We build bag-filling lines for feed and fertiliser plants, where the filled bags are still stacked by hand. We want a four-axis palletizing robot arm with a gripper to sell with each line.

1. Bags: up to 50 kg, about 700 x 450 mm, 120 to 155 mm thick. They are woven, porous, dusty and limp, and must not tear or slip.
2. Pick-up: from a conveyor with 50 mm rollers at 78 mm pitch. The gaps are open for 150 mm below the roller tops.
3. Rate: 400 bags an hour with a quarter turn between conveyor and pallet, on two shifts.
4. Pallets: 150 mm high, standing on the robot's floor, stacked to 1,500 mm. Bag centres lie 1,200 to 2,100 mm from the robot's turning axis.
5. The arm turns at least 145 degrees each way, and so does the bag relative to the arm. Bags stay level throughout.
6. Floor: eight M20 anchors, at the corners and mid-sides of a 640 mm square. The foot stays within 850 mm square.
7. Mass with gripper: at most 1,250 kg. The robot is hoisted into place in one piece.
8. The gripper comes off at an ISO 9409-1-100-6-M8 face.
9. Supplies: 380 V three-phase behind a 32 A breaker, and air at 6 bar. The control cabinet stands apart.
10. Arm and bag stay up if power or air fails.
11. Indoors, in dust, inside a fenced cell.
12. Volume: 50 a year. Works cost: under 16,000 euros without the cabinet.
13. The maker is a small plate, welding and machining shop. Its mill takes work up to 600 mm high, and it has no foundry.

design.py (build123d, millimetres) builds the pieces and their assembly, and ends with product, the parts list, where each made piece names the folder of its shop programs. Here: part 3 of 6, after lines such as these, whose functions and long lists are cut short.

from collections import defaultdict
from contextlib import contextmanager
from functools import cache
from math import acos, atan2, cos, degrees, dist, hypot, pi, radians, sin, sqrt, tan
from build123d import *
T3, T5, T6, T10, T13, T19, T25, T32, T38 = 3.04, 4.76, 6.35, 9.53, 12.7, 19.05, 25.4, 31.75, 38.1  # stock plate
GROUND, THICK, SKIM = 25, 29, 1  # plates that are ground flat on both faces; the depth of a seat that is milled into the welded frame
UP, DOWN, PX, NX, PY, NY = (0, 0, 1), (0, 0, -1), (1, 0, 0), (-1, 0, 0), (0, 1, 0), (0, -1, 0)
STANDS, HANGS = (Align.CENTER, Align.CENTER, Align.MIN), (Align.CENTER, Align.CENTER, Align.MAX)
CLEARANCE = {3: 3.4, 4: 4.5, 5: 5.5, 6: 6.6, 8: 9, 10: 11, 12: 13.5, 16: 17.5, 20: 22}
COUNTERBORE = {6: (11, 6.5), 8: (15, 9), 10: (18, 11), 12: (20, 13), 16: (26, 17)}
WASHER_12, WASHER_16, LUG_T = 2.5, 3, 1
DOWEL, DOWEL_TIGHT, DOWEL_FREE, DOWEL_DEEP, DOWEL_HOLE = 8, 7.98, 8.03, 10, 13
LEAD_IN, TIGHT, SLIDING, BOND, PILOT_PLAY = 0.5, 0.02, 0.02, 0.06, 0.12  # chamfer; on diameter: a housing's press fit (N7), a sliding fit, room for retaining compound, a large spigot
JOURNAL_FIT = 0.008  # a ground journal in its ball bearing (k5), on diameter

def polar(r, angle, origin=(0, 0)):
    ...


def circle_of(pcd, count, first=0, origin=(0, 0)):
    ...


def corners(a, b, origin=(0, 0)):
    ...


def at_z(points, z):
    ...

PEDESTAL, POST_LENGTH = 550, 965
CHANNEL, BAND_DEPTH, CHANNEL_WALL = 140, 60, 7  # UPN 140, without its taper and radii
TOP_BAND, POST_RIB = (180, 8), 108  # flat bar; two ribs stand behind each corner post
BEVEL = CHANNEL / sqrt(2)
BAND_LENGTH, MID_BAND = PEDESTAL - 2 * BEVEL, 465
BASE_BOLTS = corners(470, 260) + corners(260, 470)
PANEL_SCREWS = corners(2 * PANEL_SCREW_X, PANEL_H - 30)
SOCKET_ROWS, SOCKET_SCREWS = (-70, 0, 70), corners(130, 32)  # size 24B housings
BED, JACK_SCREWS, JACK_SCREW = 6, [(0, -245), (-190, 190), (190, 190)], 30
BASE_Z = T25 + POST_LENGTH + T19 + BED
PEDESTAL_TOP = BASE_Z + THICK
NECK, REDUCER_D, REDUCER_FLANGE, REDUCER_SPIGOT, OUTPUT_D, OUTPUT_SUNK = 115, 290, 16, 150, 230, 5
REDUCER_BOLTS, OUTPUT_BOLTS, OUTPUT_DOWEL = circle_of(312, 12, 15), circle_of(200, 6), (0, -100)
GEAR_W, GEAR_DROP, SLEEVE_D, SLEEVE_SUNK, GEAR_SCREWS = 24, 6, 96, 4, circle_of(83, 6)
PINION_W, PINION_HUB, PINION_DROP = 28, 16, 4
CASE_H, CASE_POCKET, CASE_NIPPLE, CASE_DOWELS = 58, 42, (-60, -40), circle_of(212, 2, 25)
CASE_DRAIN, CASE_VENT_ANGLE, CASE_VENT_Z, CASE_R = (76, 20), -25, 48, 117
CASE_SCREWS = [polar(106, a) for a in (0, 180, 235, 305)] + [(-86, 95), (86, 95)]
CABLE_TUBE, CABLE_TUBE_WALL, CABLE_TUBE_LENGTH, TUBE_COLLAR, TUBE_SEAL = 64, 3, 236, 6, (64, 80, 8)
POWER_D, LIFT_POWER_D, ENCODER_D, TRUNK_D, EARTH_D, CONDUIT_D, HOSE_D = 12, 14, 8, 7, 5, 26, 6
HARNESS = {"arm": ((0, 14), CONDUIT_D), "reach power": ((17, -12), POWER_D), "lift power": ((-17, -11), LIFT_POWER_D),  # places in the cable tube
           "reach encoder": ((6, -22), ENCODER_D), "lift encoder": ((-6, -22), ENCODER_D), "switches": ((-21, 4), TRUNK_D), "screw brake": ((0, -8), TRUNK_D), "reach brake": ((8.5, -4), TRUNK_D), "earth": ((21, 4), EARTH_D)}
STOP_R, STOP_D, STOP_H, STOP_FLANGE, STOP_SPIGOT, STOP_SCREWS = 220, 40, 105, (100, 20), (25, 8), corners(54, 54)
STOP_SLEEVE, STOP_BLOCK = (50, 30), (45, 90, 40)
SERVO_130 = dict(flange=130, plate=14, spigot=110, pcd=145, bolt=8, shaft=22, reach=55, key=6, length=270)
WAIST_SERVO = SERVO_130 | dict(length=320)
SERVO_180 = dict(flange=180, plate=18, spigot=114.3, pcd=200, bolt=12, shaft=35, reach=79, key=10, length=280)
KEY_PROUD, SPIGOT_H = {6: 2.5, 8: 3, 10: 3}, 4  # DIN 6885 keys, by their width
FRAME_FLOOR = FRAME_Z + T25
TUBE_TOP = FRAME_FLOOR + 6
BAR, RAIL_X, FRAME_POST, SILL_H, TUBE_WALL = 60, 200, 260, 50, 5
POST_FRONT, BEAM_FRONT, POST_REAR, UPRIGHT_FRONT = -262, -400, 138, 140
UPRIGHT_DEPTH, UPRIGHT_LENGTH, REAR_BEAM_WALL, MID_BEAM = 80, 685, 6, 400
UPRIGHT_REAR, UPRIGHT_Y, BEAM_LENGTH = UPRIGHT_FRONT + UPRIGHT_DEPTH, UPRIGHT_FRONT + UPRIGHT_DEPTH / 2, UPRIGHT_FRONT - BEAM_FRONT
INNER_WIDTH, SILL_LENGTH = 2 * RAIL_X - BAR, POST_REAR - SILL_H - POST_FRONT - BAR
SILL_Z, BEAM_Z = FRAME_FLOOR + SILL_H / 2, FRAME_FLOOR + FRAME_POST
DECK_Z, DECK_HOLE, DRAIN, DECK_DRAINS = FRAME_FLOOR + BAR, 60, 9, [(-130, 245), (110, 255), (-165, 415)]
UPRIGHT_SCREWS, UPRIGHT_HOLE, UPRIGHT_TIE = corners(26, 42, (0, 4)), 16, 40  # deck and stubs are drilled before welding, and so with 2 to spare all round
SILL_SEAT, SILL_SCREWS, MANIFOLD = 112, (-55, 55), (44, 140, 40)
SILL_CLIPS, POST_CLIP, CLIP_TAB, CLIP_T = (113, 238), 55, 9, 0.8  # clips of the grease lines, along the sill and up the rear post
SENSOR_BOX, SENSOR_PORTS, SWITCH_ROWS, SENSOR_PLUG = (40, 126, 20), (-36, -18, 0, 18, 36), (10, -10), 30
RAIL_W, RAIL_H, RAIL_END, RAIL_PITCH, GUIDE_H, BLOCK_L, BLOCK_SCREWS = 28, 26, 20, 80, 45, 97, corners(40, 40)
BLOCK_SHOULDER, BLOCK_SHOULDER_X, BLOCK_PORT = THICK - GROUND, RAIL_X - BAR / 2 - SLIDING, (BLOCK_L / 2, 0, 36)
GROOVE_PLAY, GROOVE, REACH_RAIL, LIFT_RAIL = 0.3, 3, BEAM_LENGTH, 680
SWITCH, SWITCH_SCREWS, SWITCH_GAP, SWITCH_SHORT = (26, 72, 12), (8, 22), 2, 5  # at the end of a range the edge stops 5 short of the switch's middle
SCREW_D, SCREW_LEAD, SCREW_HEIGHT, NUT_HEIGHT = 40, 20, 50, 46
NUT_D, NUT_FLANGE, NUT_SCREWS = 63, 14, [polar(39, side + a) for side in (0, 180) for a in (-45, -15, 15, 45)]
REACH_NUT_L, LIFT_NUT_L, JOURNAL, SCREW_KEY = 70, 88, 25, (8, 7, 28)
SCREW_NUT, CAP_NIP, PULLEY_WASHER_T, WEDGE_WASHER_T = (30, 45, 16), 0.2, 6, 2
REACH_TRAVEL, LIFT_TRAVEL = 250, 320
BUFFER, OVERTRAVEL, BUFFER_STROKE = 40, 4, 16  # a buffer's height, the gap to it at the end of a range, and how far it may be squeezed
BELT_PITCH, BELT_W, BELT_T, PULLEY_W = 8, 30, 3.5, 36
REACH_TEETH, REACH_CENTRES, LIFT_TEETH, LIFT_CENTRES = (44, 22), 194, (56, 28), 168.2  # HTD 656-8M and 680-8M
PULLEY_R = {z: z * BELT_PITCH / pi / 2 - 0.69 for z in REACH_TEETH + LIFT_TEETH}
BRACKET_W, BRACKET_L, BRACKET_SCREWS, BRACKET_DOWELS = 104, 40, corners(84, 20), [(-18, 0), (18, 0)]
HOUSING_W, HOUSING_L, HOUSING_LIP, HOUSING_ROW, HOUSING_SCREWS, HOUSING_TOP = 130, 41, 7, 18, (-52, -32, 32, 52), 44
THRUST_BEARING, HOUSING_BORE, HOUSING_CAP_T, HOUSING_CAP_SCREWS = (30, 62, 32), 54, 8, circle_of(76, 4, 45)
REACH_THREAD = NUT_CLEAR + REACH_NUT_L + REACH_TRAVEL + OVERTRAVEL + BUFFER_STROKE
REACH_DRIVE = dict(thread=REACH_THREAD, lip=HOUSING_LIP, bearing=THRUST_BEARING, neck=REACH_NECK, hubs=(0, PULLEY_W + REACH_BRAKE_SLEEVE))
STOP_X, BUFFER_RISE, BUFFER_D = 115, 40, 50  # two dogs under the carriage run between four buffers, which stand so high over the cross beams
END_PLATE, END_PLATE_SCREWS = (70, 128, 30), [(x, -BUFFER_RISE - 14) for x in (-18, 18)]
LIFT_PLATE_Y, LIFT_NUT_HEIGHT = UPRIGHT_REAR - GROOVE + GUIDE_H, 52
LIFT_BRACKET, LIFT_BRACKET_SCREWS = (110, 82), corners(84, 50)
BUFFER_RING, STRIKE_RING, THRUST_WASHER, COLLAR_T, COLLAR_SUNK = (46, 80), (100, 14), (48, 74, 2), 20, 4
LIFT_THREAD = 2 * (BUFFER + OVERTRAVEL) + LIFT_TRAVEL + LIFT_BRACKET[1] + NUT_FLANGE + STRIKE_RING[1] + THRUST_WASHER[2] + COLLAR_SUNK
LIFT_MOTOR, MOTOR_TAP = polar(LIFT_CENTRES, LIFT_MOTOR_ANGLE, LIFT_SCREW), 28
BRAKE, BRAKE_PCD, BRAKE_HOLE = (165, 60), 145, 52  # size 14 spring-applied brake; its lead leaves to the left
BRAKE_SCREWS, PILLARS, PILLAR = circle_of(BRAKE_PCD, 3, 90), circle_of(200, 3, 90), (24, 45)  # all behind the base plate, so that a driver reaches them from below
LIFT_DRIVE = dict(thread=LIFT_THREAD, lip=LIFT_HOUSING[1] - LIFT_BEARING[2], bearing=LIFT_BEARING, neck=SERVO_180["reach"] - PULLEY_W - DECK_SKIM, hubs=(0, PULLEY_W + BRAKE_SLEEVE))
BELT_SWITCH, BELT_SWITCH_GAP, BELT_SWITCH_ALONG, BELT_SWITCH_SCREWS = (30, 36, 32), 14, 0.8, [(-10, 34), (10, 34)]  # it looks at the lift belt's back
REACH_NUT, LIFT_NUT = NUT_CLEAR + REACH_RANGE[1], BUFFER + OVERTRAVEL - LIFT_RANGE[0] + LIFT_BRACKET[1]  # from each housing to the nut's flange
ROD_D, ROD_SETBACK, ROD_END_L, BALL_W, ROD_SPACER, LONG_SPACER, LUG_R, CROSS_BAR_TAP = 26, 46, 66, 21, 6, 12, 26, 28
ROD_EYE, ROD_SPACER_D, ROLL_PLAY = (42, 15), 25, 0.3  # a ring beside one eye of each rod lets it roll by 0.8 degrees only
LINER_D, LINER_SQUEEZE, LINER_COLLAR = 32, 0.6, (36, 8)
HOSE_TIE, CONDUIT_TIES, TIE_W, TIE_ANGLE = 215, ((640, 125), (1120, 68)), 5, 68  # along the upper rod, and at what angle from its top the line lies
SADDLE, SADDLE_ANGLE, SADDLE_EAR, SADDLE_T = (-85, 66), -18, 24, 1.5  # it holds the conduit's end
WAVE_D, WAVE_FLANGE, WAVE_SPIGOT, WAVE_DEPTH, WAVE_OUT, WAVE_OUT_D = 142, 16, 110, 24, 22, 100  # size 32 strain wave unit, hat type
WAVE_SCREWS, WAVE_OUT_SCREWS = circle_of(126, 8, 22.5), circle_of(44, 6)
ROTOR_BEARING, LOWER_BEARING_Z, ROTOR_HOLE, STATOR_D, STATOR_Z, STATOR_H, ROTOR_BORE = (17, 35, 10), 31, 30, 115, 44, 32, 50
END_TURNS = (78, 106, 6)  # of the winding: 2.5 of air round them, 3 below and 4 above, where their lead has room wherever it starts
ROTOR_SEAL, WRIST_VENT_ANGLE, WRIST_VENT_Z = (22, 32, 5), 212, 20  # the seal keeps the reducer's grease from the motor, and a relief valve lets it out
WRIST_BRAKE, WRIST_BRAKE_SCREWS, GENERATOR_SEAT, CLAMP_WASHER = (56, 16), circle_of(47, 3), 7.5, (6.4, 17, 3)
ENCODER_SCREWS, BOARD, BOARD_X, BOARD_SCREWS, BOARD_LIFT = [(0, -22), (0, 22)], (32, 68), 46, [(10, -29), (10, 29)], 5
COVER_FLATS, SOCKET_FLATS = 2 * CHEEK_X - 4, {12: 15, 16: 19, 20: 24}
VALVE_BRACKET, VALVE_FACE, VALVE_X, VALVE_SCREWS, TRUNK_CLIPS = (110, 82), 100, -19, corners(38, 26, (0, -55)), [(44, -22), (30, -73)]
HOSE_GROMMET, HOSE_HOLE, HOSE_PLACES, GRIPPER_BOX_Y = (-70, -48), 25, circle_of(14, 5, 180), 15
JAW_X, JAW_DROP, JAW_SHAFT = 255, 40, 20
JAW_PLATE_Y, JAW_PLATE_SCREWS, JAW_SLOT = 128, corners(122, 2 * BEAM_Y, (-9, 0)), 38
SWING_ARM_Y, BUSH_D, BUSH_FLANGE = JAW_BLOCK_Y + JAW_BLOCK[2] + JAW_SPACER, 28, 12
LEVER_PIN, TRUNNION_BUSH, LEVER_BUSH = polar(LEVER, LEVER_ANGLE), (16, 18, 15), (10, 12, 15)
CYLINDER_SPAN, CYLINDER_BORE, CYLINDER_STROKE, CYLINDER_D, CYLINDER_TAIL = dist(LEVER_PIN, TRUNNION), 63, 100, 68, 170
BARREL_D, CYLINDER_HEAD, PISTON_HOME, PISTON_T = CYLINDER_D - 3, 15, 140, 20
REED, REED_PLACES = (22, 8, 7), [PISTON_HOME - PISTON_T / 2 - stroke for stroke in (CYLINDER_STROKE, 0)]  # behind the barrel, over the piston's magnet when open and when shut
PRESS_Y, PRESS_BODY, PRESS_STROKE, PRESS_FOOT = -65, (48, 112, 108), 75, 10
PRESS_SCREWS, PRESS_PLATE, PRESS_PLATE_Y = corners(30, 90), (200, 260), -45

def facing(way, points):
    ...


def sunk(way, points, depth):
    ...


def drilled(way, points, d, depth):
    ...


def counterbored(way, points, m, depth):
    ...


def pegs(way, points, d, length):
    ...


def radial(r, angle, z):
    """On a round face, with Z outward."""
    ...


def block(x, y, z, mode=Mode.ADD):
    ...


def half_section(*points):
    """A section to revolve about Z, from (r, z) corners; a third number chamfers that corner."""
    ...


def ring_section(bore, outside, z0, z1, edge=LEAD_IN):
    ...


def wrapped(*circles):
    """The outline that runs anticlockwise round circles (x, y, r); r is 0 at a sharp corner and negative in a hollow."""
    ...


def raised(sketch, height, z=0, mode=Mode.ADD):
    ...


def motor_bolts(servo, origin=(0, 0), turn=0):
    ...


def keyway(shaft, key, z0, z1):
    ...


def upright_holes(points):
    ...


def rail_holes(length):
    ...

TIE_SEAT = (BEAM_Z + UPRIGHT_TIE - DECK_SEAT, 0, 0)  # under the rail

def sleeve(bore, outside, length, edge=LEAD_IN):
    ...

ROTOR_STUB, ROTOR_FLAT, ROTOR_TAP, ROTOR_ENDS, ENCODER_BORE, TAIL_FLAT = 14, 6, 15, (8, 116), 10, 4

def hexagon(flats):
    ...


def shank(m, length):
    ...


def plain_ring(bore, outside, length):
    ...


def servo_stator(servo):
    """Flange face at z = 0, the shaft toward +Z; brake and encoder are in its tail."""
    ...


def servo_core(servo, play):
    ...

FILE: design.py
def servo_rotor(servo, tap=None):
    r, reach, key = servo["shaft"] / 2, servo["reach"], servo["key"]
    with BuildPart() as rotor:
        revolve(half_section(*servo_core(servo, 0), (r, reach, 1), (0, reach)), Axis.Z)
        block((0, r + KEY_PROUD[key]), (0.01 - key / 2, key / 2 - 0.01), (12, reach - 3))
        if tap:
            drilled(UP, [(0, 0, reach)], tap, MOTOR_TAP)
    return rotor.part


@cache
def make_waist_servo_stator():
    return servo_stator(WAIST_SERVO)


@cache
def make_waist_servo_rotor():
    return servo_rotor(WAIST_SERVO)


@cache
def make_servo_130_stator():
    return servo_stator(SERVO_130)


@cache
def make_servo_130_rotor():
    return servo_rotor(SERVO_130)


@cache
def make_servo_180_stator():
    return servo_stator(SERVO_180)


@cache
def make_servo_180_rotor():
    return servo_rotor(SERVO_180, tap=12)


REDUCER_H, REDUCER_SPLIT, REDUCER_BORE, REDUCER_SEAMS = NECK - 8, 55, CABLE_TUBE + 6, (32, 42)
SLEEVE_END = -THICK - GEAR_DROP - SLEEVE_SUNK


def sleeve_outline(play):
    r = SLEEVE_D / 2 - 0.01 + play
    return (r, 10 - play), (r + 12, 10 - play), (r + 12, REDUCER_SPLIT - 0.1 + play)


def output_outline(play):
    r = OUTPUT_D / 2 - 0.01 + play
    return (r + 14, REDUCER_SPLIT - play), (r + 14, 85 + play), (r, 85 + play)


@cache
def make_waist_reducer_case():
    r, spigot, flange, bore = REDUCER_D / 2, REDUCER_SPIGOT / 2 - 0.02, 168, SLEEVE_D / 2 + 0.04
    with BuildPart() as case:
        revolve(half_section((bore, -8), (spigot, -8, 1), (spigot, 0), (flange, 0), (flange, REDUCER_FLANGE, 1), (r, REDUCER_FLANGE), (r, REDUCER_H, 2),
                             (OUTPUT_D / 2 + 0.04, REDUCER_H), *output_outline(0.05)[::-1], *sleeve_outline(0.05)[::-1]), Axis.Z)
        for z in REDUCER_SEAMS:
            revolve(half_section((r - 1.5, z), (r, z - 1.5), (r, z + 1.5)), Axis.Z, mode=Mode.SUBTRACT)
        drilled(UP, at_z(REDUCER_BOLTS, REDUCER_FLANGE), CLEARANCE[12], REDUCER_FLANGE)
    return case.part


@cache
def make_waist_reducer_output():
    top = NECK + OUTPUT_SUNK
    with BuildPart() as output:
        revolve(half_section((REDUCER_BORE / 2, REDUCER_SPLIT), *output_outline(0), (OUTPUT_D / 2 - 0.01, top, 1), (REDUCER_BORE / 2, top)), Axis.Z)
        drilled(UP, at_z(OUTPUT_BOLTS, top), 16, 30)
        drilled(UP, [(*OUTPUT_DOWEL, top)], DOWEL_FREE, DOWEL_HOLE)
    return output.part


@cache
def make_waist_reducer_input():
    with BuildPart() as sleeve_shaft:
        revolve(half_section((REDUCER_BORE / 2, SLEEVE_END), (SLEEVE_D / 2 - 0.01, SLEEVE_END, 0.5), *sleeve_outline(0), (REDUCER_BORE / 2, REDUCER_SPLIT - 0.1)), Axis.Z)
        drilled(DOWN, at_z(GEAR_SCREWS, SLEEVE_END), 6, 14)
    return sleeve_shaft.part


@cache
def make_stop_sleeve():
    return plain_ring(STOP_D + 0.1, *STOP_SLEEVE)


def grommet(hole, inside, above, rim, lines):
    """Sits in a hole from z = 0 down, and grips each of its lines."""
    r = hole / 2 + 0.1
    with BuildPart() as plug:
        revolve(half_section((0, -inside), (r, -inside, 1), (r, 0), (r + rim, 0), (r + rim, above, 2), (0, above)), Axis.Z)
        for spot, d in lines:
            drilled(UP, [(*spot, above)], d, inside + above)
    return plug.part


@cache
def make_harness_grommet():
    return grommet(CABLE_TUBE - 2 * CABLE_TUBE_WALL, 20, 20, 5, HARNESS.values())


@cache
def make_hose_grommet():
    return grommet(HOSE_HOLE, T13, 4, 3, [(spot, HOSE_D) for spot in HOSE_PLACES])


@cache
def make_base_connector():
    with BuildPart() as housing:
        Box(142, 43, 5, align=STANDS)
        Box(118, 43, 29, align=STANDS)
        Box(110, 34, 22, align=HANGS)
        block((-54, 54), (-17, 17), (14, 29), Mode.SUBTRACT)
        drilled(UP, at_z(SOCKET_SCREWS, 5), CLEARANCE[4], 5)
    return housing.part


def rail_section(play):
    w, waist = RAIL_W / 2 + play, RAIL_W / 2 - 3.5 + play
    side = [(w, -play), (w, 8), (waist, 11.5), (waist, 15.5), (w, 19), (w, RAIL_H + play)]
    with BuildSketch(Plane.YZ) as section:
        Polygon(*side, *[(-y, z) for y, z in side[::-1]], align=None)
    return section.sketch


def guide_rail(length):
    with BuildPart() as rail:
        extrude(rail_section(0), amount=length, dir=PX)
        holes = [(x, 0, RAIL_H) for x in rail_holes(length)]
        drilled(UP, holes, CLEARANCE[8], RAIL_H)
        drilled(UP, holes, 14, 12)
    return rail.part


@cache
def make_reach_rail():
    return guide_rail(REACH_RAIL)


@cache
def make_lift_rail():
    return guide_rail(LIFT_RAIL)


@cache
def make_guide_block():
    with BuildPart() as guide:
        block((-35, 35), (-BAR / 2, BAR / 2), (6, GUIDE_H))
        block((-BLOCK_L / 2, BLOCK_L / 2), (1 - BAR / 2, BAR / 2 - 1), (6, GUIDE_H - 1))
        extrude(rail_section(0.04), amount=BLOCK_L, both=True, mode=Mode.SUBTRACT)
        drilled(UP, at_z(BLOCK_SCREWS, GUIDE_H), 8, 11)
        drilled(PX, [BLOCK_PORT], 6, 7)
    return guide.part


def bearing_back(drive):
    return -drive["lip"] - drive["bearing"][2]


def pulley_back(drive):
    return bearing_back(drive) - drive["neck"]


def hubs_end(drive):
    """The far face of the last hub on the screw's journal."""
    return pulley_back(drive) - drive["hubs"][-1] - PULLEY_W


def key_seat(back):
    return Plane((JOURNAL / 2 + KEY_PROUD[SCREW_KEY[0]] - SCREW_KEY[1], 0, back - PULLEY_W / 2), x_dir=UP, z_dir=PX).location


@cache
def make_screw_key():
    width, height, length = SCREW_KEY
    with BuildPart() as key:
        with BuildSketch():
            SlotOverall(length, width)
        extrude(amount=height)
    return key.part

def ball_screw(drive, collar=False):
    """Its thread starts at z = 0. Its maker machines the ends: journals, a thread for the lock nut, keyways and the threads for the end screws."""
    r, journal, thread, lip, key = SCREW_D / 2, drive["bearing"][0] / 2, drive["thread"], -drive["lip"], make_screw_key()
    seat, back, end = bearing_back(drive), pulley_back(drive), hubs_end(drive) + 1
    nut_end = seat - SCREW_NUT[2] - 2
    with BuildPart() as screw:
        revolve(half_section((0, end), (JOURNAL / 2, end, 1), (JOURNAL / 2, back), (journal - 1, back), (journal - 1, nut_end - 0.5), (journal, nut_end), (journal, seat),
                             (journal + JOURNAL_FIT / 2, seat + 1), (journal + JOURNAL_FIT / 2, lip), (r - 1, lip), (r - 1, 0), (r, 0), (r, thread, 1), (0, thread)), Axis.Z)
        with Locations(*[key_seat(back - hub) for hub in drive["hubs"]]):
            add(key, mode=Mode.SUBTRACT)
        drilled(DOWN, [(0, 0, end)], 10, 24)
        if collar:
            drilled(UP, [(0, 0, thread)], 16, 34)
    return screw.part


@cache
def make_reach_screw():
    return ball_screw(REACH_DRIVE)


@cache
def make_lift_screw():
    return ball_screw(LIFT_DRIVE, collar=True)


@cache
def make_ball_nut(length):
    with BuildPart() as nut:
        with BuildSketch():
            Circle(46.5)
            Rectangle(93, 70, mode=Mode.INTERSECT)
        extrude(amount=NUT_FLANGE)
        Cylinder(NUT_D / 2, length, align=STANDS)
        drilled(DOWN, [(0, 0, 0)], SCREW_D + 0.1, length)
        drilled(DOWN, at_z(NUT_SCREWS, 0), CLEARANCE[8], NUT_FLANGE)
    return nut.part


@cache
def make_screw_lock_nut():
    """It bears on the inner rings at z = 0; four slots take a hook spanner."""
    bore, outside, height = SCREW_NUT
    with BuildPart() as nut:
        revolve(half_section((bore / 2, 0), (20, 0), (20, 1), (outside / 2, 1), (outside / 2, height, 0.5), (bore / 2, height)), Axis.Z)
        with PolarLocations(outside / 2, 4):
            Box(4, 5, height, align=STANDS, mode=Mode.SUBTRACT)
    return nut.part


@cache
def make_buffer_ring():
    return plain_ring(*BUFFER_RING, BUFFER)


@cache
def make_thrust_washer():
    return plain_ring(*THRUST_WASHER)


@cache
def make_stud_buffer():
    with BuildPart() as buffer:
        revolve(half_section(*shank(10, 25), (BUFFER_D / 2, 0), (BUFFER_D / 2, BUFFER, 2), (0, BUFFER)), Axis.Z)
    return buffer.part


def brake_disc(hub, length, disc, play=0):
    """The section of a brake's hub and friction disc, from the mounting face at z = 0, out to the disc's rim and back."""
    return (hub / 2 + play, length / 6 - play), (disc / 2 + play, length / 6 - play), (disc / 2 + play, length / 2.5 + play), (hub / 2 + play, length / 2.5 + play)


BRAKE_MOUTH = (BRAKE[0] / 2 + 12, 0, 45)


@cache
def make_screw_brake_stator():
    r, height = BRAKE[0] / 2, BRAKE[1]
    with BuildPart() as magnet:
        revolve(half_section((BRAKE_HOLE / 2, 0), *brake_disc(BRAKE_HOLE - 0.2, PULLEY_W, 124, 0.1), (BRAKE_HOLE / 2, height), (r, height, 2), (r, 0)), Axis.Z)
        pegs(NX, [BRAKE_MOUTH], 14, 16)
        drilled(UP, at_z(BRAKE_SCREWS, height), CLEARANCE[8], height)
    return magnet.part


@cache
def make_screw_brake_rotor():
    with BuildPart() as rotor:
        revolve(half_section((JOURNAL / 2, 0), (21, 0), *brake_disc(42, PULLEY_W, 124), (21, PULLEY_W), (JOURNAL / 2, PULLEY_W)), Axis.Z)
        keyway(JOURNAL, SCREW_KEY[0], 0, PULLEY_W)
    return rotor.part


def pulley(teeth, bore, key, set_screw=False):
    """A flanged HTD 8M pulley, from z = 0 down."""
    r, rim = PULLEY_R[teeth], (PULLEY_W - BELT_W) / 2 - 1
    with BuildPart() as wheel:
        with BuildSketch():
            Circle(r)
            with PolarLocations(r - 0.8, teeth):
                Circle(2.6, mode=Mode.SUBTRACT)
        extrude(amount=-PULLEY_W)
        pegs(DOWN, [(0, 0, 0), (0, 0, rim - PULLEY_W)], 2 * r + 5, rim)
        drilled(UP, [(0, 0, 0)], bore, PULLEY_W)
        keyway(bore, key, -PULLEY_W, 0)
        if set_screw:
            drilled(PX, [(r, 0, -PULLEY_W / 2)], 5, r)
    return wheel.part


@cache
def make_reach_screw_pulley():
    return pulley(REACH_TEETH[0], JOURNAL, SCREW_KEY[0])


@cache
def make_lift_screw_pulley():
    return pulley(LIFT_TEETH[0], JOURNAL, SCREW_KEY[0])


@cache
def make_reach_motor_pulley():
    return pulley(REACH_TEETH[1], SERVO_130["shaft"], SERVO_130["key"], set_screw=True)


@cache
def make_lift_motor_pulley():
    return pulley(LIFT_TEETH[1], SERVO_180["shaft"], SERVO_180["key"], set_screw=True)


def timing_belt(teeth, centres):  # its teeth are left off
    with BuildPart() as strap:
        for over, mode in ((BELT_T, Mode.ADD), (0, Mode.SUBTRACT)):
            raised(wrapped((0, 0, PULLEY_R[teeth[0]] + over), (centres, 0, PULLEY_R[teeth[1]] + over)), BELT_W, -BELT_W / 2, mode)
    return strap.part


@cache
def make_reach_belt():
    return timing_belt(REACH_TEETH, REACH_CENTRES)


@cache
def make_lift_belt():
    return timing_belt(LIFT_TEETH, LIFT_CENTRES)


@cache
def make_limit_switch():
    """Its sensing face is at y = 0."""
    width, length, thick = SWITCH
    with BuildPart() as switch:
        block((-width / 2, width / 2), (-length, 0), (0, thick))
        drilled(UP, switch_screws(), CLEARANCE[4], thick)
    return switch.part


@cache
def make_belt_switch():
    """It hangs from z = 0, and looks at the taut belt, which lies at y = 0."""
    width, length, height = BELT_SWITCH
    with BuildPart() as switch:
        block((-width / 2, width / 2), (BELT_SWITCH_GAP, BELT_SWITCH_GAP + length), (-height, 0))
        pegs(NY, [(0, BELT_SWITCH_GAP, -20)], 16, 2)
        drilled(UP, at_z(BELT_SWITCH_SCREWS, 0), CLEARANCE[4], height)
    return switch.part


def switch_screws():
    return [(0, SWITCH_GAP - GUIDE_H - y, SWITCH[2]) for y in SWITCH_SCREWS]


@cache
def make_grease_manifold():
    width, length, height = MANIFOLD
    with BuildPart() as manifold:
        Box(*MANIFOLD, align=STANDS)
        pegs(PX, [(width / 2, y, height - 10) for y in (-35, 35)], 9, 8)
        drilled(UP, [(0, y, height) for y in SILL_SCREWS], CLEARANCE[5], height)
    return manifold.part


@cache
def make_sensor_box(rows=(0,)):
    width, length, height = SENSOR_BOX
    with BuildPart() as box:
        Box(*SENSOR_BOX, align=STANDS)
        pegs(UP, [(x, y, height) for x in rows for y in SENSOR_PORTS], 15, SENSOR_PLUG)
        pegs(PX, [(width / 2, 0, height / 2)], 16, 12)
        drilled(UP, [(0, y, height) for y in SILL_SCREWS], CLEARANCE[5], height)
    return box.part


@cache
def make_eye_bolt():
    with BuildPart() as eye:
        revolve(half_section(*shank(10, 17), (12.5, 0), (12.5, 4), (9, 9), (0, 9)), Axis.Z)
        with Locations(Plane.XZ.location * Pos(0, 24)):
            Torus(17.5, 5)
    return eye.part


@cache
def make_conduit_saddle():
    """The conduit runs along Y; a rib in the crown locks in its corrugation."""
    r, width, end = CONDUIT_D / 2, 12, SADDLE_EAR + 6
    with BuildPart() as saddle:
        with BuildSketch(Plane.XZ):
            Rectangle(2 * end, SADDLE_T, align=(Align.CENTER, Align.MIN))
            for size, mode in ((r + SADDLE_T, Mode.ADD), (r, Mode.SUBTRACT)):
                Rectangle(2 * size, r + SADDLE_T, align=(Align.CENTER, Align.MIN), mode=mode)
                with Locations((0, r + SADDLE_T)):
                    Circle(size, mode=mode)
        extrude(amount=width / 2, both=True)
        block((-6, 6), (-0.6, 0.6), (CONDUIT_D, CONDUIT_D + SADDLE_T))
        drilled(UP, [(s * SADDLE_EAR, 0, SADDLE_T) for s in (-1, 1)], CLEARANCE[5], SADDLE_T)
    return saddle.part


def clip_eye(d):
    return 0, -CLIP_TAB, d / 2 + CLIP_T


@cache
def make_line_clip(d):
    """A P-clip round its screw, on Z; the line runs along X."""
    with BuildPart() as clip:
        block((-5, 5), (-CLIP_TAB, 5), (0, CLIP_T))
        pegs(PX, sunk(PX, [clip_eye(d)], 5), d + 1.9 * CLIP_T, 10)
        drilled(NX, sunk(PX, [clip_eye(d)], 5), d, 10)
        drilled(UP, [(0, 0, CLIP_T)], CLEARANCE[4], CLIP_T)
    return clip.part


@cache
def make_air_fitting():
    with BuildPart() as fitting:
        revolve(half_section(*shank(8, 7), (5.5, 0), (5.5, 13), (4.5, 13), (4.5, 16), (0, 16)), Axis.Z)
        raised(hexagon(12), 5)
        drilled(UP, [(0, 0, 16)], 4, 23)
    return fitting.part


@cache
def make_clamp_liner():
    """A collar on each side of the clamp, flared so that the conduit bends over no edge."""
    bore, r, collar, high = CONDUIT_D / 2, LINER_D / 2, LINER_COLLAR[0] / 2, LINER_COLLAR[1]
    with BuildPart() as liner:
        revolve(half_section((bore, 0), (bore + 2, -high), (collar, -high), (collar, 0), (r, 0), (r, T19), (collar, T19), (collar, T19 + high), (bore + 2, T19 + high), (bore, T19)), Axis.Z)
    return liner.part


def cable_tie(circles, head, tail):
    """Round circles (x, y, r) about Z; from its head the tail points along +X."""
    x, y = head
    with BuildPart() as tie:
        for over, mode in ((1.2, Mode.ADD), (0, Mode.SUBTRACT)):
            if len(circles) > 1:
                raised(wrapped(*[(u, v, r + over) for u, v, r in circles]), TIE_W, -TIE_W / 2, mode)
            else:
                Cylinder(circles[0][2] + over, TIE_W, mode=mode)
        block((x + 0.5, x + 6), (y - 4, y + 4), (-3.5, 3.5))
        block((x + 6, x + 6 + tail), (y - 0.6, y + 0.6), (-TIE_W / 2, TIE_W / 2))
    return tie.part


def beside_rod(d, angle=TIE_ANGLE):
    return polar((ROD_D + d) / 2 + 0.2, angle)


@cache
def make_rod_tie(d, tail):
    """Round the rod and a line beside it."""
    x, y = beside_rod(d)
    return cable_tie([(0, 0, ROD_D / 2), (x, y, d / 2)], max((ROD_D / 2, 0), (x + d / 2, y)), tail)


@cache
def make_liner_tie():
    """Keeps the slit liner shut on the conduit."""
    return cable_tie([(0, 0, LINER_COLLAR[0] / 2)], (LINER_COLLAR[0] / 2, 0), 32)


@cache
def make_tie_mount():
    """z = 0 is the profile's face; its foot locks in the slot by a quarter turn."""
    with BuildPart() as mount:
        Box(22, 24, 8, align=STANDS)
        block((-11, 11), (-3, 3), (2, 5), Mode.SUBTRACT)
        pegs(DOWN, [(0, 0, 0)], 7.8, 2.2)
        block((-3.5, 3.5), (-7, 7), (-4.8, -2.2))
        drilled(UP, [(0, s * 7.5, 8) for s in (-1, 1)], 5, 8)
    return mount.part


@cache
def make_rod_end_housing():
    """Size 16, male thread along +X."""
    with BuildPart() as housing:
        Cylinder(ROD_EYE[0] / 2, ROD_EYE[1])
        pegs(PX, [(10, 0, 0)], 14, 17)
        pegs(PX, [(26, 0, 0)], 16, ROD_END_L - 26)
        Sphere(14.33, mode=Mode.SUBTRACT)
    return housing.part


@cache
def make_rod_end_ball():
    with BuildPart() as ball:
        Sphere(14.3)
        Box(30, 30, BALL_W, mode=Mode.INTERSECT)
        Cylinder(8.02, BALL_W, mode=Mode.SUBTRACT)
    return ball.part


def wave_output_outline(play):
    r = WAVE_OUT_D / 2 - 0.01 + play
    return (r, -15 - play), (r + 3, -15 - play), (r + 3, 4 + play)


def wave_generator_outline(play):
    return (38 + play, 4.1 - play), (38 + play, 18 + play), (28 + play, 18 + play)


@cache
def make_wave_case():
    spigot, r = WAVE_SPIGOT / 2 - 0.02, WAVE_D / 2
    with BuildPart() as case:
        revolve(half_section((WAVE_OUT_D / 2 + 0.04, -WAVE_FLANGE - 2), (spigot, -WAVE_FLANGE - 2), (spigot, -WAVE_FLANGE), (r, -WAVE_FLANGE, 1), (r, 0), (spigot, 0), (spigot, WAVE_DEPTH - 2, 4),
                             (28.05, WAVE_DEPTH - 2), *wave_generator_outline(0.05)[::-1], *wave_output_outline(0.05)[::-1]), Axis.Z)
        counterbored(DOWN, at_z(WAVE_SCREWS, -WAVE_FLANGE), 6, WAVE_FLANGE)
    return case.part


@cache
def make_wave_output():
    """The screw of the wave generator is reached through its middle."""
    with BuildPart() as output:
        revolve(half_section((10, -WAVE_OUT), (WAVE_OUT_D / 2 - 0.01, -WAVE_OUT, 0.5), *wave_output_outline(0), (10, 4)), Axis.Z)
        drilled(DOWN, at_z(WAVE_OUT_SCREWS, -WAVE_OUT), 8, 14)
    return output.part


def flatted_bore(d, flat, length):
    with BuildSketch() as bore:
        Circle(d / 2)
        with Locations((flat + 0.02, 0)):
            Rectangle(d, d, align=(Align.MIN, Align.CENTER), mode=Mode.SUBTRACT)
    raised(bore.sketch, length, mode=Mode.SUBTRACT)


@cache
def make_wave_generator():
    """Its hub's neck bears on the lower rotor bearing's inner ring, and the seal runs on it. Grease passes through its holes."""
    neck = ROTOR_SEAL[0] / 2
    with BuildPart() as generator:
        revolve(half_section((0, 4.1), *wave_generator_outline(0), (neck, 18), (neck, LOWER_BEARING_Z, LEAD_IN), (0, LOWER_BEARING_Z)), Axis.Z)
        drilled(DOWN, [(0, 0, 0)], 50, GENERATOR_SEAT)
        drilled(DOWN, at_z(circle_of(40, 4), 0), 6, WAVE_DEPTH)
        flatted_bore(ROTOR_STUB, ROTOR_FLAT, LOWER_BEARING_Z)
    return generator.part


@cache
def make_wrist_brake_stator():
    r, height = WRIST_BRAKE[0] / 2, WRIST_BRAKE[1]
    with BuildPart() as magnet:
        revolve(half_section((9.1, 0), *brake_disc(18, 12, 40, 0.1), (9.1, height), (r, height, 0.5), (r, 0)), Axis.Z)
        drilled(UP, at_z(WRIST_BRAKE_SCREWS, height), CLEARANCE[3], height)
        drilled(UP, at_z(ENCODER_SCREWS, height), 3, 8)
    return magnet.part


@cache
def make_wrist_brake_rotor():
    with BuildPart() as rotor:
        revolve(half_section((0, 0.5), (9, 0.5), *brake_disc(18, 12, 40), (9, 12), (0, 12)), Axis.Z)
        flatted_bore(ENCODER_BORE, TAIL_FLAT, 12)
    return rotor.part


@cache
def make_wrist_stator():
    with BuildPart() as stator:
        revolve(ring_section(75, STATOR_D, END_TURNS[2], STATOR_H - END_TURNS[2]), Axis.Z)
        revolve(ring_section(*END_TURNS[:2], 0, STATOR_H, 2), Axis.Z)
    return stator.part


@cache
def make_wrist_rotor():
    return sleeve(ROTOR_BORE, 74, 27)


@cache
def make_encoder_head():
    with BuildPart() as head:
        Cylinder(18, 9, align=STANDS)
        raised(wrapped(*[(x, y, 4) for x, y in ENCODER_SCREWS]), 2)
        drilled(DOWN, [(0, 0, 0)], 26.2, 7.5)
        drilled(UP, at_z(ENCODER_SCREWS, 2), CLEARANCE[3], 2)
    return head.part


@cache
def make_encoder_disc():
    return plain_ring(ENCODER_BORE, 26, 5.5)


@cache
def make_board_spacer():
    return plain_ring(3.2, 6, BOARD_LIFT)


def socket_mouth(thread):
    return thread + 10, 0, thread - 3


@cache
def make_wrist_socket(thread):
    """An angled panel socket with its keyed plug; the cable leaves along +X."""
    mouth = socket_mouth(thread)
    with BuildPart() as socket:
        Cylinder(thread / 2, 7, align=HANGS)
        raised(hexagon(SOCKET_FLATS[thread]), 2.5)
        Cylinder(thread / 2 + 1, 1.5 * thread - 2, align=STANDS)
        pegs(NX, [mouth], thread, mouth[0])
    return socket.part


@cache
def make_socket_nut(thread):
    with BuildPart() as nut:
        raised(hexagon(SOCKET_FLATS[thread]), 3)
        drilled(UP, [(0, 0, 3)], thread, 3)
    return nut.part


VALVE, VALVE_COILS = (50, 32, (-92, -22), 22), (-12, 12)  # width, depth, body from and to, coil
VALVE_INLET, VALVE_OUTLETS = (41, -16, -34), [(x, y, -104) for x in VALVE_COILS for y in (-9, -23)]  # mouths of the fittings: jaws A and B, press A and B


@cache
def make_valve_block():
    width, depth, (bottom, top), coil = VALVE
    with BuildPart() as valve:
        block((-width / 2, width / 2), (-depth, 0), (bottom, top))
        for x in VALVE_COILS:
            block((x - 10, x + 10), (1 - depth, -1), (top, top + coil))
            block((x - 8, x + 8), (-depth - 14, 1 - depth), (top + 2, top + coil - 2))
        pegs(NX, [VALVE_INLET], 14, 17)
        pegs(PX, [(width / 2, -20, z) for z in (-58, -76)], 11, 16)  # silencer and bleed button
        pegs(UP, VALVE_OUTLETS, 11, 13)
        drilled(NY, [(x, -depth, z) for x, z in VALVE_SCREWS], CLEARANCE[3], depth)
    return valve.part


@cache
def make_t_nut():
    """z = 0 is the profile's face, the slot lies below."""
    side = [(3.9, -0.6), (3.9, -2.2), (8, -2.2), (8, -4.8), (4.8, -8)]
    with BuildPart() as nut:
        with BuildSketch(Plane.YZ):
            Polygon(*side, *[(-y, z) for y, z in side[::-1]], align=None)
        extrude(amount=10, both=True)
        drilled(UP, [(0, 0, 0)], 8, 9)
    return nut.part


@cache
def make_locking_bush():
    """A keyless bush, drawn tight. Its flange stands on z = 0."""
    heads, wedged = circle_of(40, 6, 30), 0.04
    with BuildPart() as bush:
        Cylinder((BUSH_D + wedged) / 2, T19, align=HANGS)
        Cylinder(27, BUSH_FLANGE - 4, align=STANDS)
        Cylinder(14, BUSH_FLANGE, align=STANDS)
        pegs(UP, at_z(heads, BUSH_FLANGE - 4), 8.5, 5)
        drilled(UP, at_z(heads, BUSH_FLANGE + 1), 4, 3)
        drilled(UP, [(0, 0, BUSH_FLANGE)], JAW_SHAFT - SLIDING - wedged, BUSH_FLANGE + T19)
    return bush.part


CLEVIS_GAP, CLEVIS_CHEEK = 20, 9
CYLINDER_PORTS, BANJO_MOUTH = [(6, CYLINDER_D / 2 + 9), (CYLINDER_TAIL - 14, CYLINDER_D / 2 + 19)], (14, 11)  # each banjo has two mouths, toward the rod


@cache
def make_jaw_cylinder():
    """Its front head carries the trunnions, along Z at the origin, and leaves the barrel bare over the piston's whole way; the rod leaves toward -X."""
    r = CYLINDER_D / 2
    with BuildPart() as barrel:
        block((-CYLINDER_HEAD, CYLINDER_HEAD), (-r, r), (-r - 1, r + 1))
        pegs(PX, [(CYLINDER_HEAD, 0, 0)], BARREL_D, CYLINDER_TAIL - CYLINDER_HEAD)
        pegs(NX, [(CYLINDER_TAIL, 0, 0)], CYLINDER_D, 25)
        pegs(PX, [(CYLINDER_TAIL, 0, 0)], 26, 2)
        drilled(PX, [(CYLINDER_TAIL, y, z) for y, z in circle_of(48, 4, 45)], 5, 6)
        Cylinder(11, 2 * JAW_SLOT - 1)
        Cylinder(TRUNNION_BUSH[0] / 2 - 0.025, 2 * (JAW_SLOT + T19))
        for x, level in CYLINDER_PORTS:
            pegs(NY, [(x, level + 6, 0)], 13, level + 9 - r)
            block((x - 4, x + 4), (level - 5.5, level + 5.5), (-BANJO_MOUTH[1] - 5.5, BANJO_MOUTH[1] + 5.5))
            pegs(NX, [(x, level, s * BANJO_MOUTH[1]) for s in (-1, 1)], 10, BANJO_MOUTH[0])
        drilled(PX, [(PISTON_HOME + 0.1, 0, 0)], CYLINDER_BORE, CYLINDER_STROKE + PISTON_T + 0.2)
        drilled(NX, [(-CYLINDER_HEAD, 0, 0)], 20.1, PISTON_HOME)
    return barrel.part


@cache
def make_jaw_piston():
    """Piston, rod and clevis, in the cylinder's coordinates."""
    eye, side = -CYLINDER_SPAN, CLEVIS_GAP / 2 + CLEVIS_CHEEK
    with BuildPart() as piston:
        pegs(NX, [(PISTON_HOME, 0, 0)], CYLINDER_BORE - 0.1, PISTON_T)
        pegs(NX, [(PISTON_HOME, 0, 0)], 20, PISTON_HOME - eye - 56)
        raised(wrapped((eye, 0, 12), (eye + 62, -12, 0), (eye + 62, 12, 0)), 2 * side, -side)
        block((eye - 13, eye + 48), (-13, 13), (-CLEVIS_GAP / 2, CLEVIS_GAP / 2), Mode.SUBTRACT)
        drilled(UP, [(eye, 0, side)], 10.02, side)
        drilled(DOWN, [(eye, 0, -side)], 8, side)
    return piston.part


@cache
def make_reed_switch():
    """It lies on a barrel along Z, toward +Y; its lead leaves beside the band."""
    length, width, height = REED
    with BuildPart() as switch:
        block((-width / 2, width / 2), (BARREL_D / 2 - 1, BARREL_D / 2 + height), (-length / 2, length / 2))
        Cylinder(BARREL_D / 2, length, mode=Mode.SUBTRACT)
    return switch.part


@cache
def make_reed_band():
    _, width, height = REED
    with BuildPart() as strap:
        for over, mode in ((0.5, Mode.ADD), (0, Mode.SUBTRACT)):
            raised(wrapped((0, 0, BARREL_D / 2 + over), *[(s * width / 2, BARREL_D / 2 + height, over) for s in (1, -1)]), 8, -8, mode)
    return strap.part


@cache
def make_trunnion_bush():
    return sleeve(*TRUNNION_BUSH, 0.3)


@cache
def make_lever_bush():
    return sleeve(LEVER_BUSH[0] + 0.02, *LEVER_BUSH[1:], 0.3)


@cache
def make_shoulder_screw():
    shoulder = CLEVIS_GAP + CLEVIS_CHEEK
    with BuildPart() as screw:
        revolve(half_section((0, -shoulder - 11), (4, -shoulder - 11, 0.6), (4, -shoulder), (4.99, -shoulder), (4.99, 0), (8, 0), (8, 7, 0.5), (0, 7)), Axis.Z)
        raised(hexagon(5), 4, 3, Mode.SUBTRACT)
    return screw.part


PRESS_RODS, PRESS_PORTS = [(0, -39), (0, 39)], [(PRESS_BODY[0] / 2 + 14, -10, -18), (-PRESS_BODY[0] / 2 - 14, -10, -100)]


@cache
def make_press_cylinder():
    """A guided cylinder; it hangs from z = 0."""
    width, length, height = PRESS_BODY
    with BuildPart() as barrel:
        Box(*PRESS_BODY, align=HANGS)
        for x in (-10, 10):
            for y in (-length / 2, length / 2):
                block((x - 2.5, x + 2.5), (y - 4, y + 4), (-height, 0), Mode.SUBTRACT)
        drilled(UP, at_z(PRESS_SCREWS, 0), 6, 12)
        drilled(PX, [(width / 2, y, z) for y, z in corners(46, 48, (0, -height / 2 - 6))], 6.6, width)  # for mounting it by its side
        drilled(DOWN, at_z(PRESS_RODS + [(0, 0)], -height), 16.1, height - 8)
        drilled(UP, [(0, 0, -8)], 32, PRESS_STROKE + 12)
        for port, way in zip(PRESS_PORTS, (NX, PX)):
            pegs(way, [port], 12, 14)
    return barrel.part


@cache
def make_press_piston():
    width, length, height = PRESS_BODY
    foot, piston = -height - PRESS_STROKE - 1, -8 - PRESS_STROKE
    with BuildPart() as slide:
        block((2 - width / 2, width / 2 - 2), (1 - length / 2, length / 2 - 1), (foot - PRESS_FOOT, foot))
        pegs(UP, at_z(PRESS_RODS + [(0, 0)], foot), 16, piston - foot - 1)
        pegs(DOWN, [(0, 0, piston)], 31.9, 12)
        drilled(UP, at_z(PRESS_SCREWS, foot), 6, PRESS_FOOT)
    return slide.part


# ---------------------------------------------------------------- Places, in the order of assembly
# Cap screws are of class 12.9 and button screws of class 10.9. All go in with medium threadlocker; the gear case, the wrist's reducer, its spool and its cover lie on flange sealant.

places, bodies, joins, order = defaultdict(list), defaultdict(list), [], []
benches = [order]
WORLD, FLIP, SIDES = Location(), Rot(180, 0, 0), ((1, "right"), (-1, "left"))


def on(origin, x, z):
    return Plane(origin, x_dir=x, z_dir=z).location


def link(pivot, angle):
    """X runs along the link, Z along its pins, to the right."""
    return on((0, *pivot), (0, *polar(1, angle)), PX)


def point(at, p=(0, 0, 0)):
    return [round(v, 3) for v in (at * Pos(*p)).position]


def heading(at, way):
    return [round(v, 5) for v in (at * Pos(*way)).position - at.position]


def place(piece, body, *ats):
    names = []
    for at in ats:
        places[piece].append(at)
        names.append(f"{piece}-{len(places[piece])}")
    bodies[body] += names
    return names


def fit(names, way, travel):
    benches[-1].append({"put": names, "from": way, "travel": travel})


def put(piece, body, *ats, way=UP, travel=60):
    """Places copies, each brought in from its own direction `way`."""
    names, steps = place(piece, body, *ats), defaultdict(list)
    for name, at in zip(names, ats):
        steps[tuple(heading(at, way))].append(name)
    for direction, together in steps.items():
        fit(together, list(direction), travel)
    return names


def way_in(*moves):
    """The last step takes several straight moves, given from its place outward."""
    benches[-1][-1] = {"put": benches[-1][-1]["put"], "path": list(moves)}


def unit(parts, at, way=UP, travel=60):
    """The parts of a bought unit, as (piece, body), in one step."""
    names = [place(piece, body, at)[0] for piece, body in parts]
    fit(names, heading(at, way), travel)
    return names


@contextmanager
def bench(name, way, travel):
    """What is put inside is built aside, and then brought in as one."""
    benches.append([])
    yield
    steps = benches.pop()
    benches[-1] += [{"group": name, "steps": steps}, {"put": ["@" + name], "from": list(way), "travel": travel}]


def join(how, these, those):
    joins.extend([a, b, how] for a in these for b in those)


def screws(size, body, at, way, points, kind="Screw", well=0):
    """well: how deep their heads are sunk."""
    return put(f"{kind} {size}", body, *[at * mouth for mouth in facing(way, points)], travel=int(size.split("x")[1]) + well + 5)


def dowels(body, at, way, points, holder):
    """Pressed half their length into the holder's face."""
    join("press", put("Dowel", body, *[at * mouth for mouth in facing(way, sunk(way, points, DOWEL_DEEP))], travel=25), holder)


def bearing(name, at, inner, outer, housing=None, shaft=None, way=UP, travel=40):
    rings = unit([(name + " inner ring", inner), (name + " outer ring", outer)], at, way, travel)
    join("press", rings[1:], housing or [])
    join("press", rings[:1], shaft or [])
    return rings


def servo(name, at, fixed, turning):
    return unit([(name + " stator", fixed), (name + " rotor", turning)], at)


def key_screw(body, at, size, z, length):
    put(f"Set screw M5x{length}", body, at * facing(PX, [(size["shaft"] / 2 + KEY_PROUD[size["key"]] + length, 0, z)])[0], travel=length + 15)


def earth(m, length, body, at, path=()):
    """A lug under a screw of its own, on bare metal."""
    put(f"Earth lug {m}", body, at, travel=15)
    if path:
        way_in(*path)
    screws(f"M{m}x{length}", body, at, UP, [(0, 0, LUG_T)])
    if path:
        way_in(*path)


def line_clip(name, body, at):
    put(name, body, at, travel=15)
    screws("M4x6", body, at, UP, [(0, 0, CLIP_T)], "Button screw")


def saddle(body, at):
    put("Conduit saddle", body, at, travel=20)
    screws("M5x10", body, at, UP, [(s * SADDLE_EAR, 0, SADDLE_T) for s in (-1, 1)], "Button screw")


def assemble_pedestal():
    sides = [Rot(0, 0, 90 * k) for k in range(4)]
    row = lambda side, z: side * on((0, -PEDESTAL / 2, T25 + z), UP, NX)
    floor = put("Floor plate", "base", WORLD)
    core = put("Core", "base", Pos(0, 0, T25))
    angles = [side * Rot(0, 0, 45) * Pos(0, (BEVEL - PEDESTAL) / sqrt(2), T25) for side in sides]
    ribs = [put("Post rib", "base", *[at * on((x, T6 + POST_RIB / 2, 0), UP, PX) for x in (-CHANNEL / 2, CHANNEL / 2 - T6)], way=PX) for at in angles]
    posts = put("Corner post", "base", *[at * on((0, 0, 0), UP, PY) for at in angles], way=DOWN)
    for post, pair in zip(posts, ribs):
        join("weld", pair, [post])
    standing = core + posts + sum(ribs, [])
    join("weld", standing, floor)
    for k, side in enumerate(sides):
        kind = "Rear band" if k == 2 else "Band"
        bands = put(kind, "base", row(side, CHANNEL / 2), row(side, MID_BAND) * Rot(0, 180, 0), way=NY, travel=100)
        bands += put("Top band", "base", row(side, POST_LENGTH - TOP_BAND[0] / 2), way=NY, travel=100)
        join("weld", bands, [posts[k - 1], posts[k]])
        join("weld", bands[:2], [ribs[k - 1][1], ribs[k][0]])
    join("weld", put("Top flange", "base", Pos(0, 0, T25 + POST_LENGTH)), standing)
    put("Connector panel", "base", PANEL)
    screws("M6x12", "base", PANEL, UP, at_z(PANEL_SCREWS, T5))
    put("Base connector", "base", *[PANEL * Pos(0, row, T5) for row in SOCKET_ROWS])
    screws("M4x10", "base", PANEL, UP, [(x, y + row, T5 + 5) for row in SOCKET_ROWS for x, y in SOCKET_SCREWS])
    earth(8, 12, "base", EARTHS["base"])


def assemble_waist():
    plate, top, case = Pos(0, 0, BASE_Z), Pos(0, 0, PEDESTAL_TOP), GEAR_CASE
    with bench("waist drive", UP, 420):
        put("Base plate", "base", plate)
        screws(f"M12x{JACK_SCREW}", "base", plate, UP, at_z(JACK_SCREWS, JACK_SCREW - BED), "Set screw")
        unit([("Waist reducer case", "base"), ("Waist reducer output", "frame"), ("Waist reducer input", "waist gear")], top)
        screws("M12x35", "base", top, UP, at_z(REDUCER_BOLTS, REDUCER_FLANGE))
        gear = plate * Pos(0, 0, -GEAR_DROP - GEAR_W)
        put("Waist gear", "waist gear", gear, way=DOWN)
        screws("M6x30", "waist gear", gear, DOWN, at_z(GEAR_SCREWS, 0))
        with bench("gear case", DOWN, 80):
            housing = put("Gear case", "base", case)
            join("press", put("Cable tube seal", "base", case * Pos(0, 0, TUBE_SEAL[2]) * FLIP), housing)
            put("Grease nipple", "base", case * Pos(*CASE_NIPPLE) * FLIP, travel=15)
            put("Drain plug", "base", case * Pos(*CASE_DRAIN) * FLIP, travel=15)
            put("Relief valve", "base", case * radial(CASE_R, CASE_VENT_ANGLE, CASE_VENT_Z), travel=15)
            dowels("base", case, UP, at_z(CASE_DOWELS, CASE_H), housing)
        screws("M8x70", "base", case, DOWN, at_z(CASE_SCREWS, 0))
        with bench("waist motor", DOWN, 80):
            servo("Waist motor", WAIST_MOTOR, "base", "waist rotor")
            pinion = WAIST_MOTOR * Pos(0, 0, CASE_H - PINION_DROP - PINION_W)
            put("Waist pinion", "waist rotor", pinion)
            key_screw("waist rotor", pinion, SERVO_130, -PINION_HUB / 2, 6)
        screws("M8x25", "base", WAIST_MOTOR, DOWN, at_z(motor_bolts(SERVO_130), -SERVO_130["plate"]))
        stop = top * Pos(0, STOP_R)
        post = put("Stop post", "base", stop)
        screws("M12x40", "base", stop, UP, at_z(STOP_SCREWS, STOP_FLANGE[1]))
        join("glue", post, put("Stop sleeve", "base", stop * Pos(0, 0, STOP_H - STOP_SLEEVE[1]), travel=40))
    bed = place("Resin bed", "base", plate * Pos(0, 0, -BED))
    benches[-1].append({"put": bed, "in_place": "poured"})
    join("glue", bed, ["Top flange-1"])  # the base plate and the screws are waxed, and come off again
    put("Washer M16", "base", *[top * Pos(*p) for p in BASE_BOLTS], travel=10)
    screws("M16x55", "base", top, UP, at_z(BASE_BOLTS, WASHER_16))

def assemble_frame():
    with bench("frame weldment", UP, 260):
        plate = put("Frame plate", "frame", FRAME)
        stubs, fronts, beams = [], [], []
        for side, name in ((-1, "Left"), (1, "Right")):
            x, vent_inward = side * RAIL_X, Rot(0, 0, 90 - 90 * side)
            stub = put("Upright stub", "frame", Pos(x, UPRIGHT_Y, FRAME_FLOOR))
            rear = put("Rear post", "frame", Pos(x, POST_REAR - SILL_H / 2, FRAME_FLOOR) * vent_inward)
            front = put("Front post", "frame", Pos(x, POST_FRONT + BAR / 2, FRAME_FLOOR) * vent_inward)
            sill = put("Side sill", "frame", SILLS[side], way=PY)
            beam = put(f"{name} beam", "frame", BEAMS[side])
            join("weld", stub + rear + front + sill, plate)
            join("weld", beam, rear + front)
            stubs, fronts, beams = stubs + stub, fronts + front, beams + beam
        join("weld", put("Front sill", "frame", on((-INNER_WIDTH / 2, POST_FRONT + BAR / 2, SILL_Z), NY, PX), way=NY), plate + fronts)
        join("weld", put("Front beam", "frame", FRONT_BEAM, way=NY), beams)
        join("weld", put("Middle beam", "frame", MIDDLE_BEAM, way=DOWN, travel=40), beams)
        rear_beam = put("Rear beam", "frame", on((-INNER_WIDTH / 2, UPRIGHT_Y, FRAME_FLOOR + BAR / 2), NY, PX), way=PX, travel=100)
        deck = put("Deck", "frame", Pos(0, 0, DECK_Z), way=PY, travel=100)
        join("weld", rear_beam + deck, stubs)
        join("weld", rear_beam, plate + deck)
        join("weld", put("Stop block", "frame", FRAME * Pos(0, -STOP_R), way=DOWN), plate)
        dowels("frame", FRAME, DOWN, [(*OUTPUT_DOWEL, OUTPUT_SUNK)], plate)  # it slides into the reducer's output, so that no press force goes through the main bearings
        for side, name in ((-1, "Left"), (1, "Right")):
            put(f"{name} upright", "frame", UPRIGHTS[side], way=PX, travel=240)
            screws("M16x80", "frame", UPRIGHTS[side], UP, sunk(UP, [TIE_SEAT], COUNTERBORE[16][1]))
        screws("M12x130", "frame", FRAME, DOWN, at_z(upright_holes(UPRIGHT_SCREWS), COUNTERBORE[12][1]))
        saddle("frame", FRAME_SADDLE_PLACE)
        tube = put("Cable tube", "frame", Pos(0, 0, TUBE_TOP - CABLE_TUBE_LENGTH), way=DOWN, travel=120)
        join("glue", tube, plate)
    screws("M16x45", "frame", FRAME, UP, at_z(OUTPUT_BOLTS, T25))
    way_in((0, 0, 110), (0, -450, 0))
    earth(8, 12, "frame", EARTHS["frame"], [(0, 0, 120), (300, 0, 0)])
    join("press", put("Harness grommet", "frame", Pos(0, 0, TUBE_TOP), travel=30), tube)
    put("Belt switch", "frame", BELT_SWITCH_PLACE, way=DOWN, travel=40)
    screws("M4x40", "frame", BELT_SWITCH_PLACE, DOWN, at_z(BELT_SWITCH_SCREWS, -BELT_SWITCH[2]))
    put("Grease manifold", "frame", MANIFOLD_PLACE, way=PX)
    screws("M5x45", "frame", MANIFOLD_PLACE, UP, [(0, y, MANIFOLD[2]) for y in SILL_SCREWS])
    for at in GREASE_CLIPS:
        line_clip("Grease line clip", "frame", at)
    put("Switch box", "frame", SENSOR_PLACE, way=NX)
    screws("M5x25", "frame", SENSOR_PLACE, UP, [(0, y, SENSOR_BOX[2]) for y in SILL_SCREWS])
    for side in (-1, 1):
        for rail, length, at in (("Reach rail", REACH_RAIL, BEAMS[side]), ("Lift rail", LIFT_RAIL, UPRIGHTS[side] * Pos(UPRIGHT_LENGTH - LIFT_RAIL, 0))):
            put(rail, "frame", at)
            screws("M8x30", "frame", at, UP, [(x, 0, RAIL_H - 12) for x in rail_holes(length)])
        put("Eye bolt", "frame", UPRIGHTS[side] * on((UPRIGHT_LENGTH, 0, GROOVE - UPRIGHT_DEPTH / 2), PY, PX), travel=25)


def ball_screw_unit(axis, at, nut_at):
    screw = place(f"{axis.capitalize()} screw", f"{axis} screw", at)
    fit(screw + place(f"{axis.capitalize()} nut", f"{axis} carriage", nut_at), [0, 0, 1], 60)
    return screw


def screw_lock_nut(axis, at, drive):
    put("Screw lock nut", f"{axis} screw", at * Pos(0, 0, bearing_back(drive)) * FLIP, travel=bearing_back(drive) - hubs_end(drive) + 5)


def reach_screw_drive(at):
    """Ball screw, nut, bracket and bearing, built up on the bench."""
    screw, bracket_at = ball_screw_unit("reach", at, at * Pos(0, 0, REACH_NUT)), at * Pos(0, 0, REACH_NUT + NUT_FLANGE + BRACKET_L / 2)
    with bench("reach nut bracket", heading(at, UP), REACH_THREAD):
        bracket = put("Nut bracket", "reach carriage", bracket_at)
        dowels("reach carriage", bracket_at, PY, [(x, NUT_HEIGHT, z) for x, z in BRACKET_DOWELS], bracket)
    screws("M8x30", "reach carriage", at, DOWN, at_z(NUT_SCREWS, REACH_NUT), "Button screw")  # their low heads clear the housing when the buffers are squeezed
    with bench("reach thrust housing", heading(at, DOWN), 220):
        put("Thrust housing", "frame", at)
        bearing("Thrust bearing", at * Pos(0, 0, -HOUSING_LIP) * FLIP, "reach screw", "frame", shaft=screw, travel=50)
    screw_lock_nut("reach", at, REACH_DRIVE)
    put("Housing cap", "frame", at * Pos(0, 0, -HOUSING_L - CAP_NIP), way=DOWN, travel=135)
    screws("M6x16", "frame", at, DOWN, at_z(HOUSING_CAP_SCREWS, -HOUSING_L - CAP_NIP - HOUSING_CAP_T))


def lift_screw_drive(at):
    """Likewise, with a buffer ring under the bracket and one over the nut."""
    flange, body = at * Pos(0, 0, LIFT_NUT + NUT_FLANGE), "lift carriage"
    screw, bracket_at = ball_screw_unit("lift", at, flange * FLIP), at * Pos(0, 0, LIFT_NUT - LIFT_BRACKET[1] / 2)
    with bench("lift nut bracket", DOWN, 450):
        bracket = put("Lift bracket", body, bracket_at)
        dowels(body, bracket_at, PY, [(x, LIFT_NUT_HEIGHT, z) for x, z in BRACKET_DOWELS], bracket)
    ring = put("Strike ring", body, flange, travel=LIFT_TRAVEL)
    screws("M8x35", body, flange, UP, at_z(NUT_SCREWS, STRIKE_RING[1] - COUNTERBORE[8][1]))
    buffer = put("Buffer ring", body, flange * Pos(0, 0, STRIKE_RING[1]), travel=LIFT_TRAVEL)
    join("glue", buffer, ring + put("Thrust washer", body, flange * Pos(0, 0, STRIKE_RING[1] + BUFFER), travel=LIFT_TRAVEL))
    put("Stop collar", "lift screw", at * Pos(0, 0, LIFT_THREAD), travel=20)
    screws("M16x45", "lift screw", at, UP, [(0, 0, LIFT_THREAD + COLLAR_T - COLLAR_SUNK)])
    with bench("lift housing", DOWN, 250):
        join("glue", put("Lift housing", "frame", at), put("Buffer ring", "frame", at))
        bearing("Lift bearing", at * Pos(0, 0, -LIFT_DRIVE["lip"]) * FLIP, "lift screw", "frame", shaft=screw, travel=50)
    screw_lock_nut("lift", at, LIFT_DRIVE)


def screw_key(axis, at, drive, hub):
    put("Screw key", f"{axis} screw", at * key_seat(pulley_back(drive) - drive["hubs"][hub]), travel=12)


def screw_pulley(axis, at, drive):
    screw_key(axis, at, drive, 0)
    put(f"{axis.capitalize()} screw pulley", f"{axis} screw", at * Pos(0, 0, pulley_back(drive)), way=DOWN, travel=pulley_back(drive) - hubs_end(drive) + 5)


def journal_end(axis, at, drive):
    """One screw draws all the hubs against the journal's shoulder."""
    body, end = f"{axis} screw", at * Pos(0, 0, hubs_end(drive)) * FLIP
    put("Pulley washer", body, end, travel=30)
    put("Wedge washer", body, end * Pos(0, 0, PULLEY_WASHER_T), travel=30)
    screws("M10x25", body, end, UP, [(0, 0, PULLEY_WASHER_T + WEDGE_WASHER_T)], well=BRAKE[1] - PULLEY_W)


def motor_pulley(axis, motor, size, face):
    at = motor * Pos(0, 0, face)
    put(f"{axis.capitalize()} motor pulley", f"{axis} rotor", at, travel=70)
    key_screw(f"{axis} rotor", at, size, -PULLEY_W / 2, 10)


def belt(name, at, toward):
    benches[-1].append({"put": place(name, "frame", at * Rot(0, 0, toward)), "in_place": "wound"})


def limit_switches(switches):
    for at in switches:
        put("Switch pad", "frame", at * Pos(0, 0, -T3), travel=20)
        put("Limit switch", "frame", at, travel=20)
        screws("M4x20", "frame", at, UP, switch_screws())


def reach_buffers():
    for side, beam in ((-1, FRONT_BEAM), (1, MIDDLE_BEAM)):
        for x in (-STOP_X, STOP_X):
            at = beam * on((x, side * BAR / 2, BUFFER_RISE), (-side, 0, 0), (0, side, 0))
            put("End plate", "frame", at, way=PY, travel=130)
            screws("M12x55", "frame", at, UP, at_z(END_PLATE_SCREWS, END_PLATE[2]))
            put("Reach buffer", "frame", at * FLIP, travel=30)


def guide_blocks(body, rails, x, toward, way, travel):
    """One on each rail, slid on from its end. Its nipple sits toward the other block of the pair, and points out of the frame."""
    for side, rail in rails.items():
        at = rail * Pos(x, 0) * Rot(0, 0, 90 - 90 * toward)
        with bench(f"guide block {len(places['Guide block']) + 1}", heading(rail, way), travel):
            put("Guide block", body, at)
            put("Block nipple", body, on(point(at, BLOCK_PORT), (side, 0, 0), heading(at, PX)), travel=10)
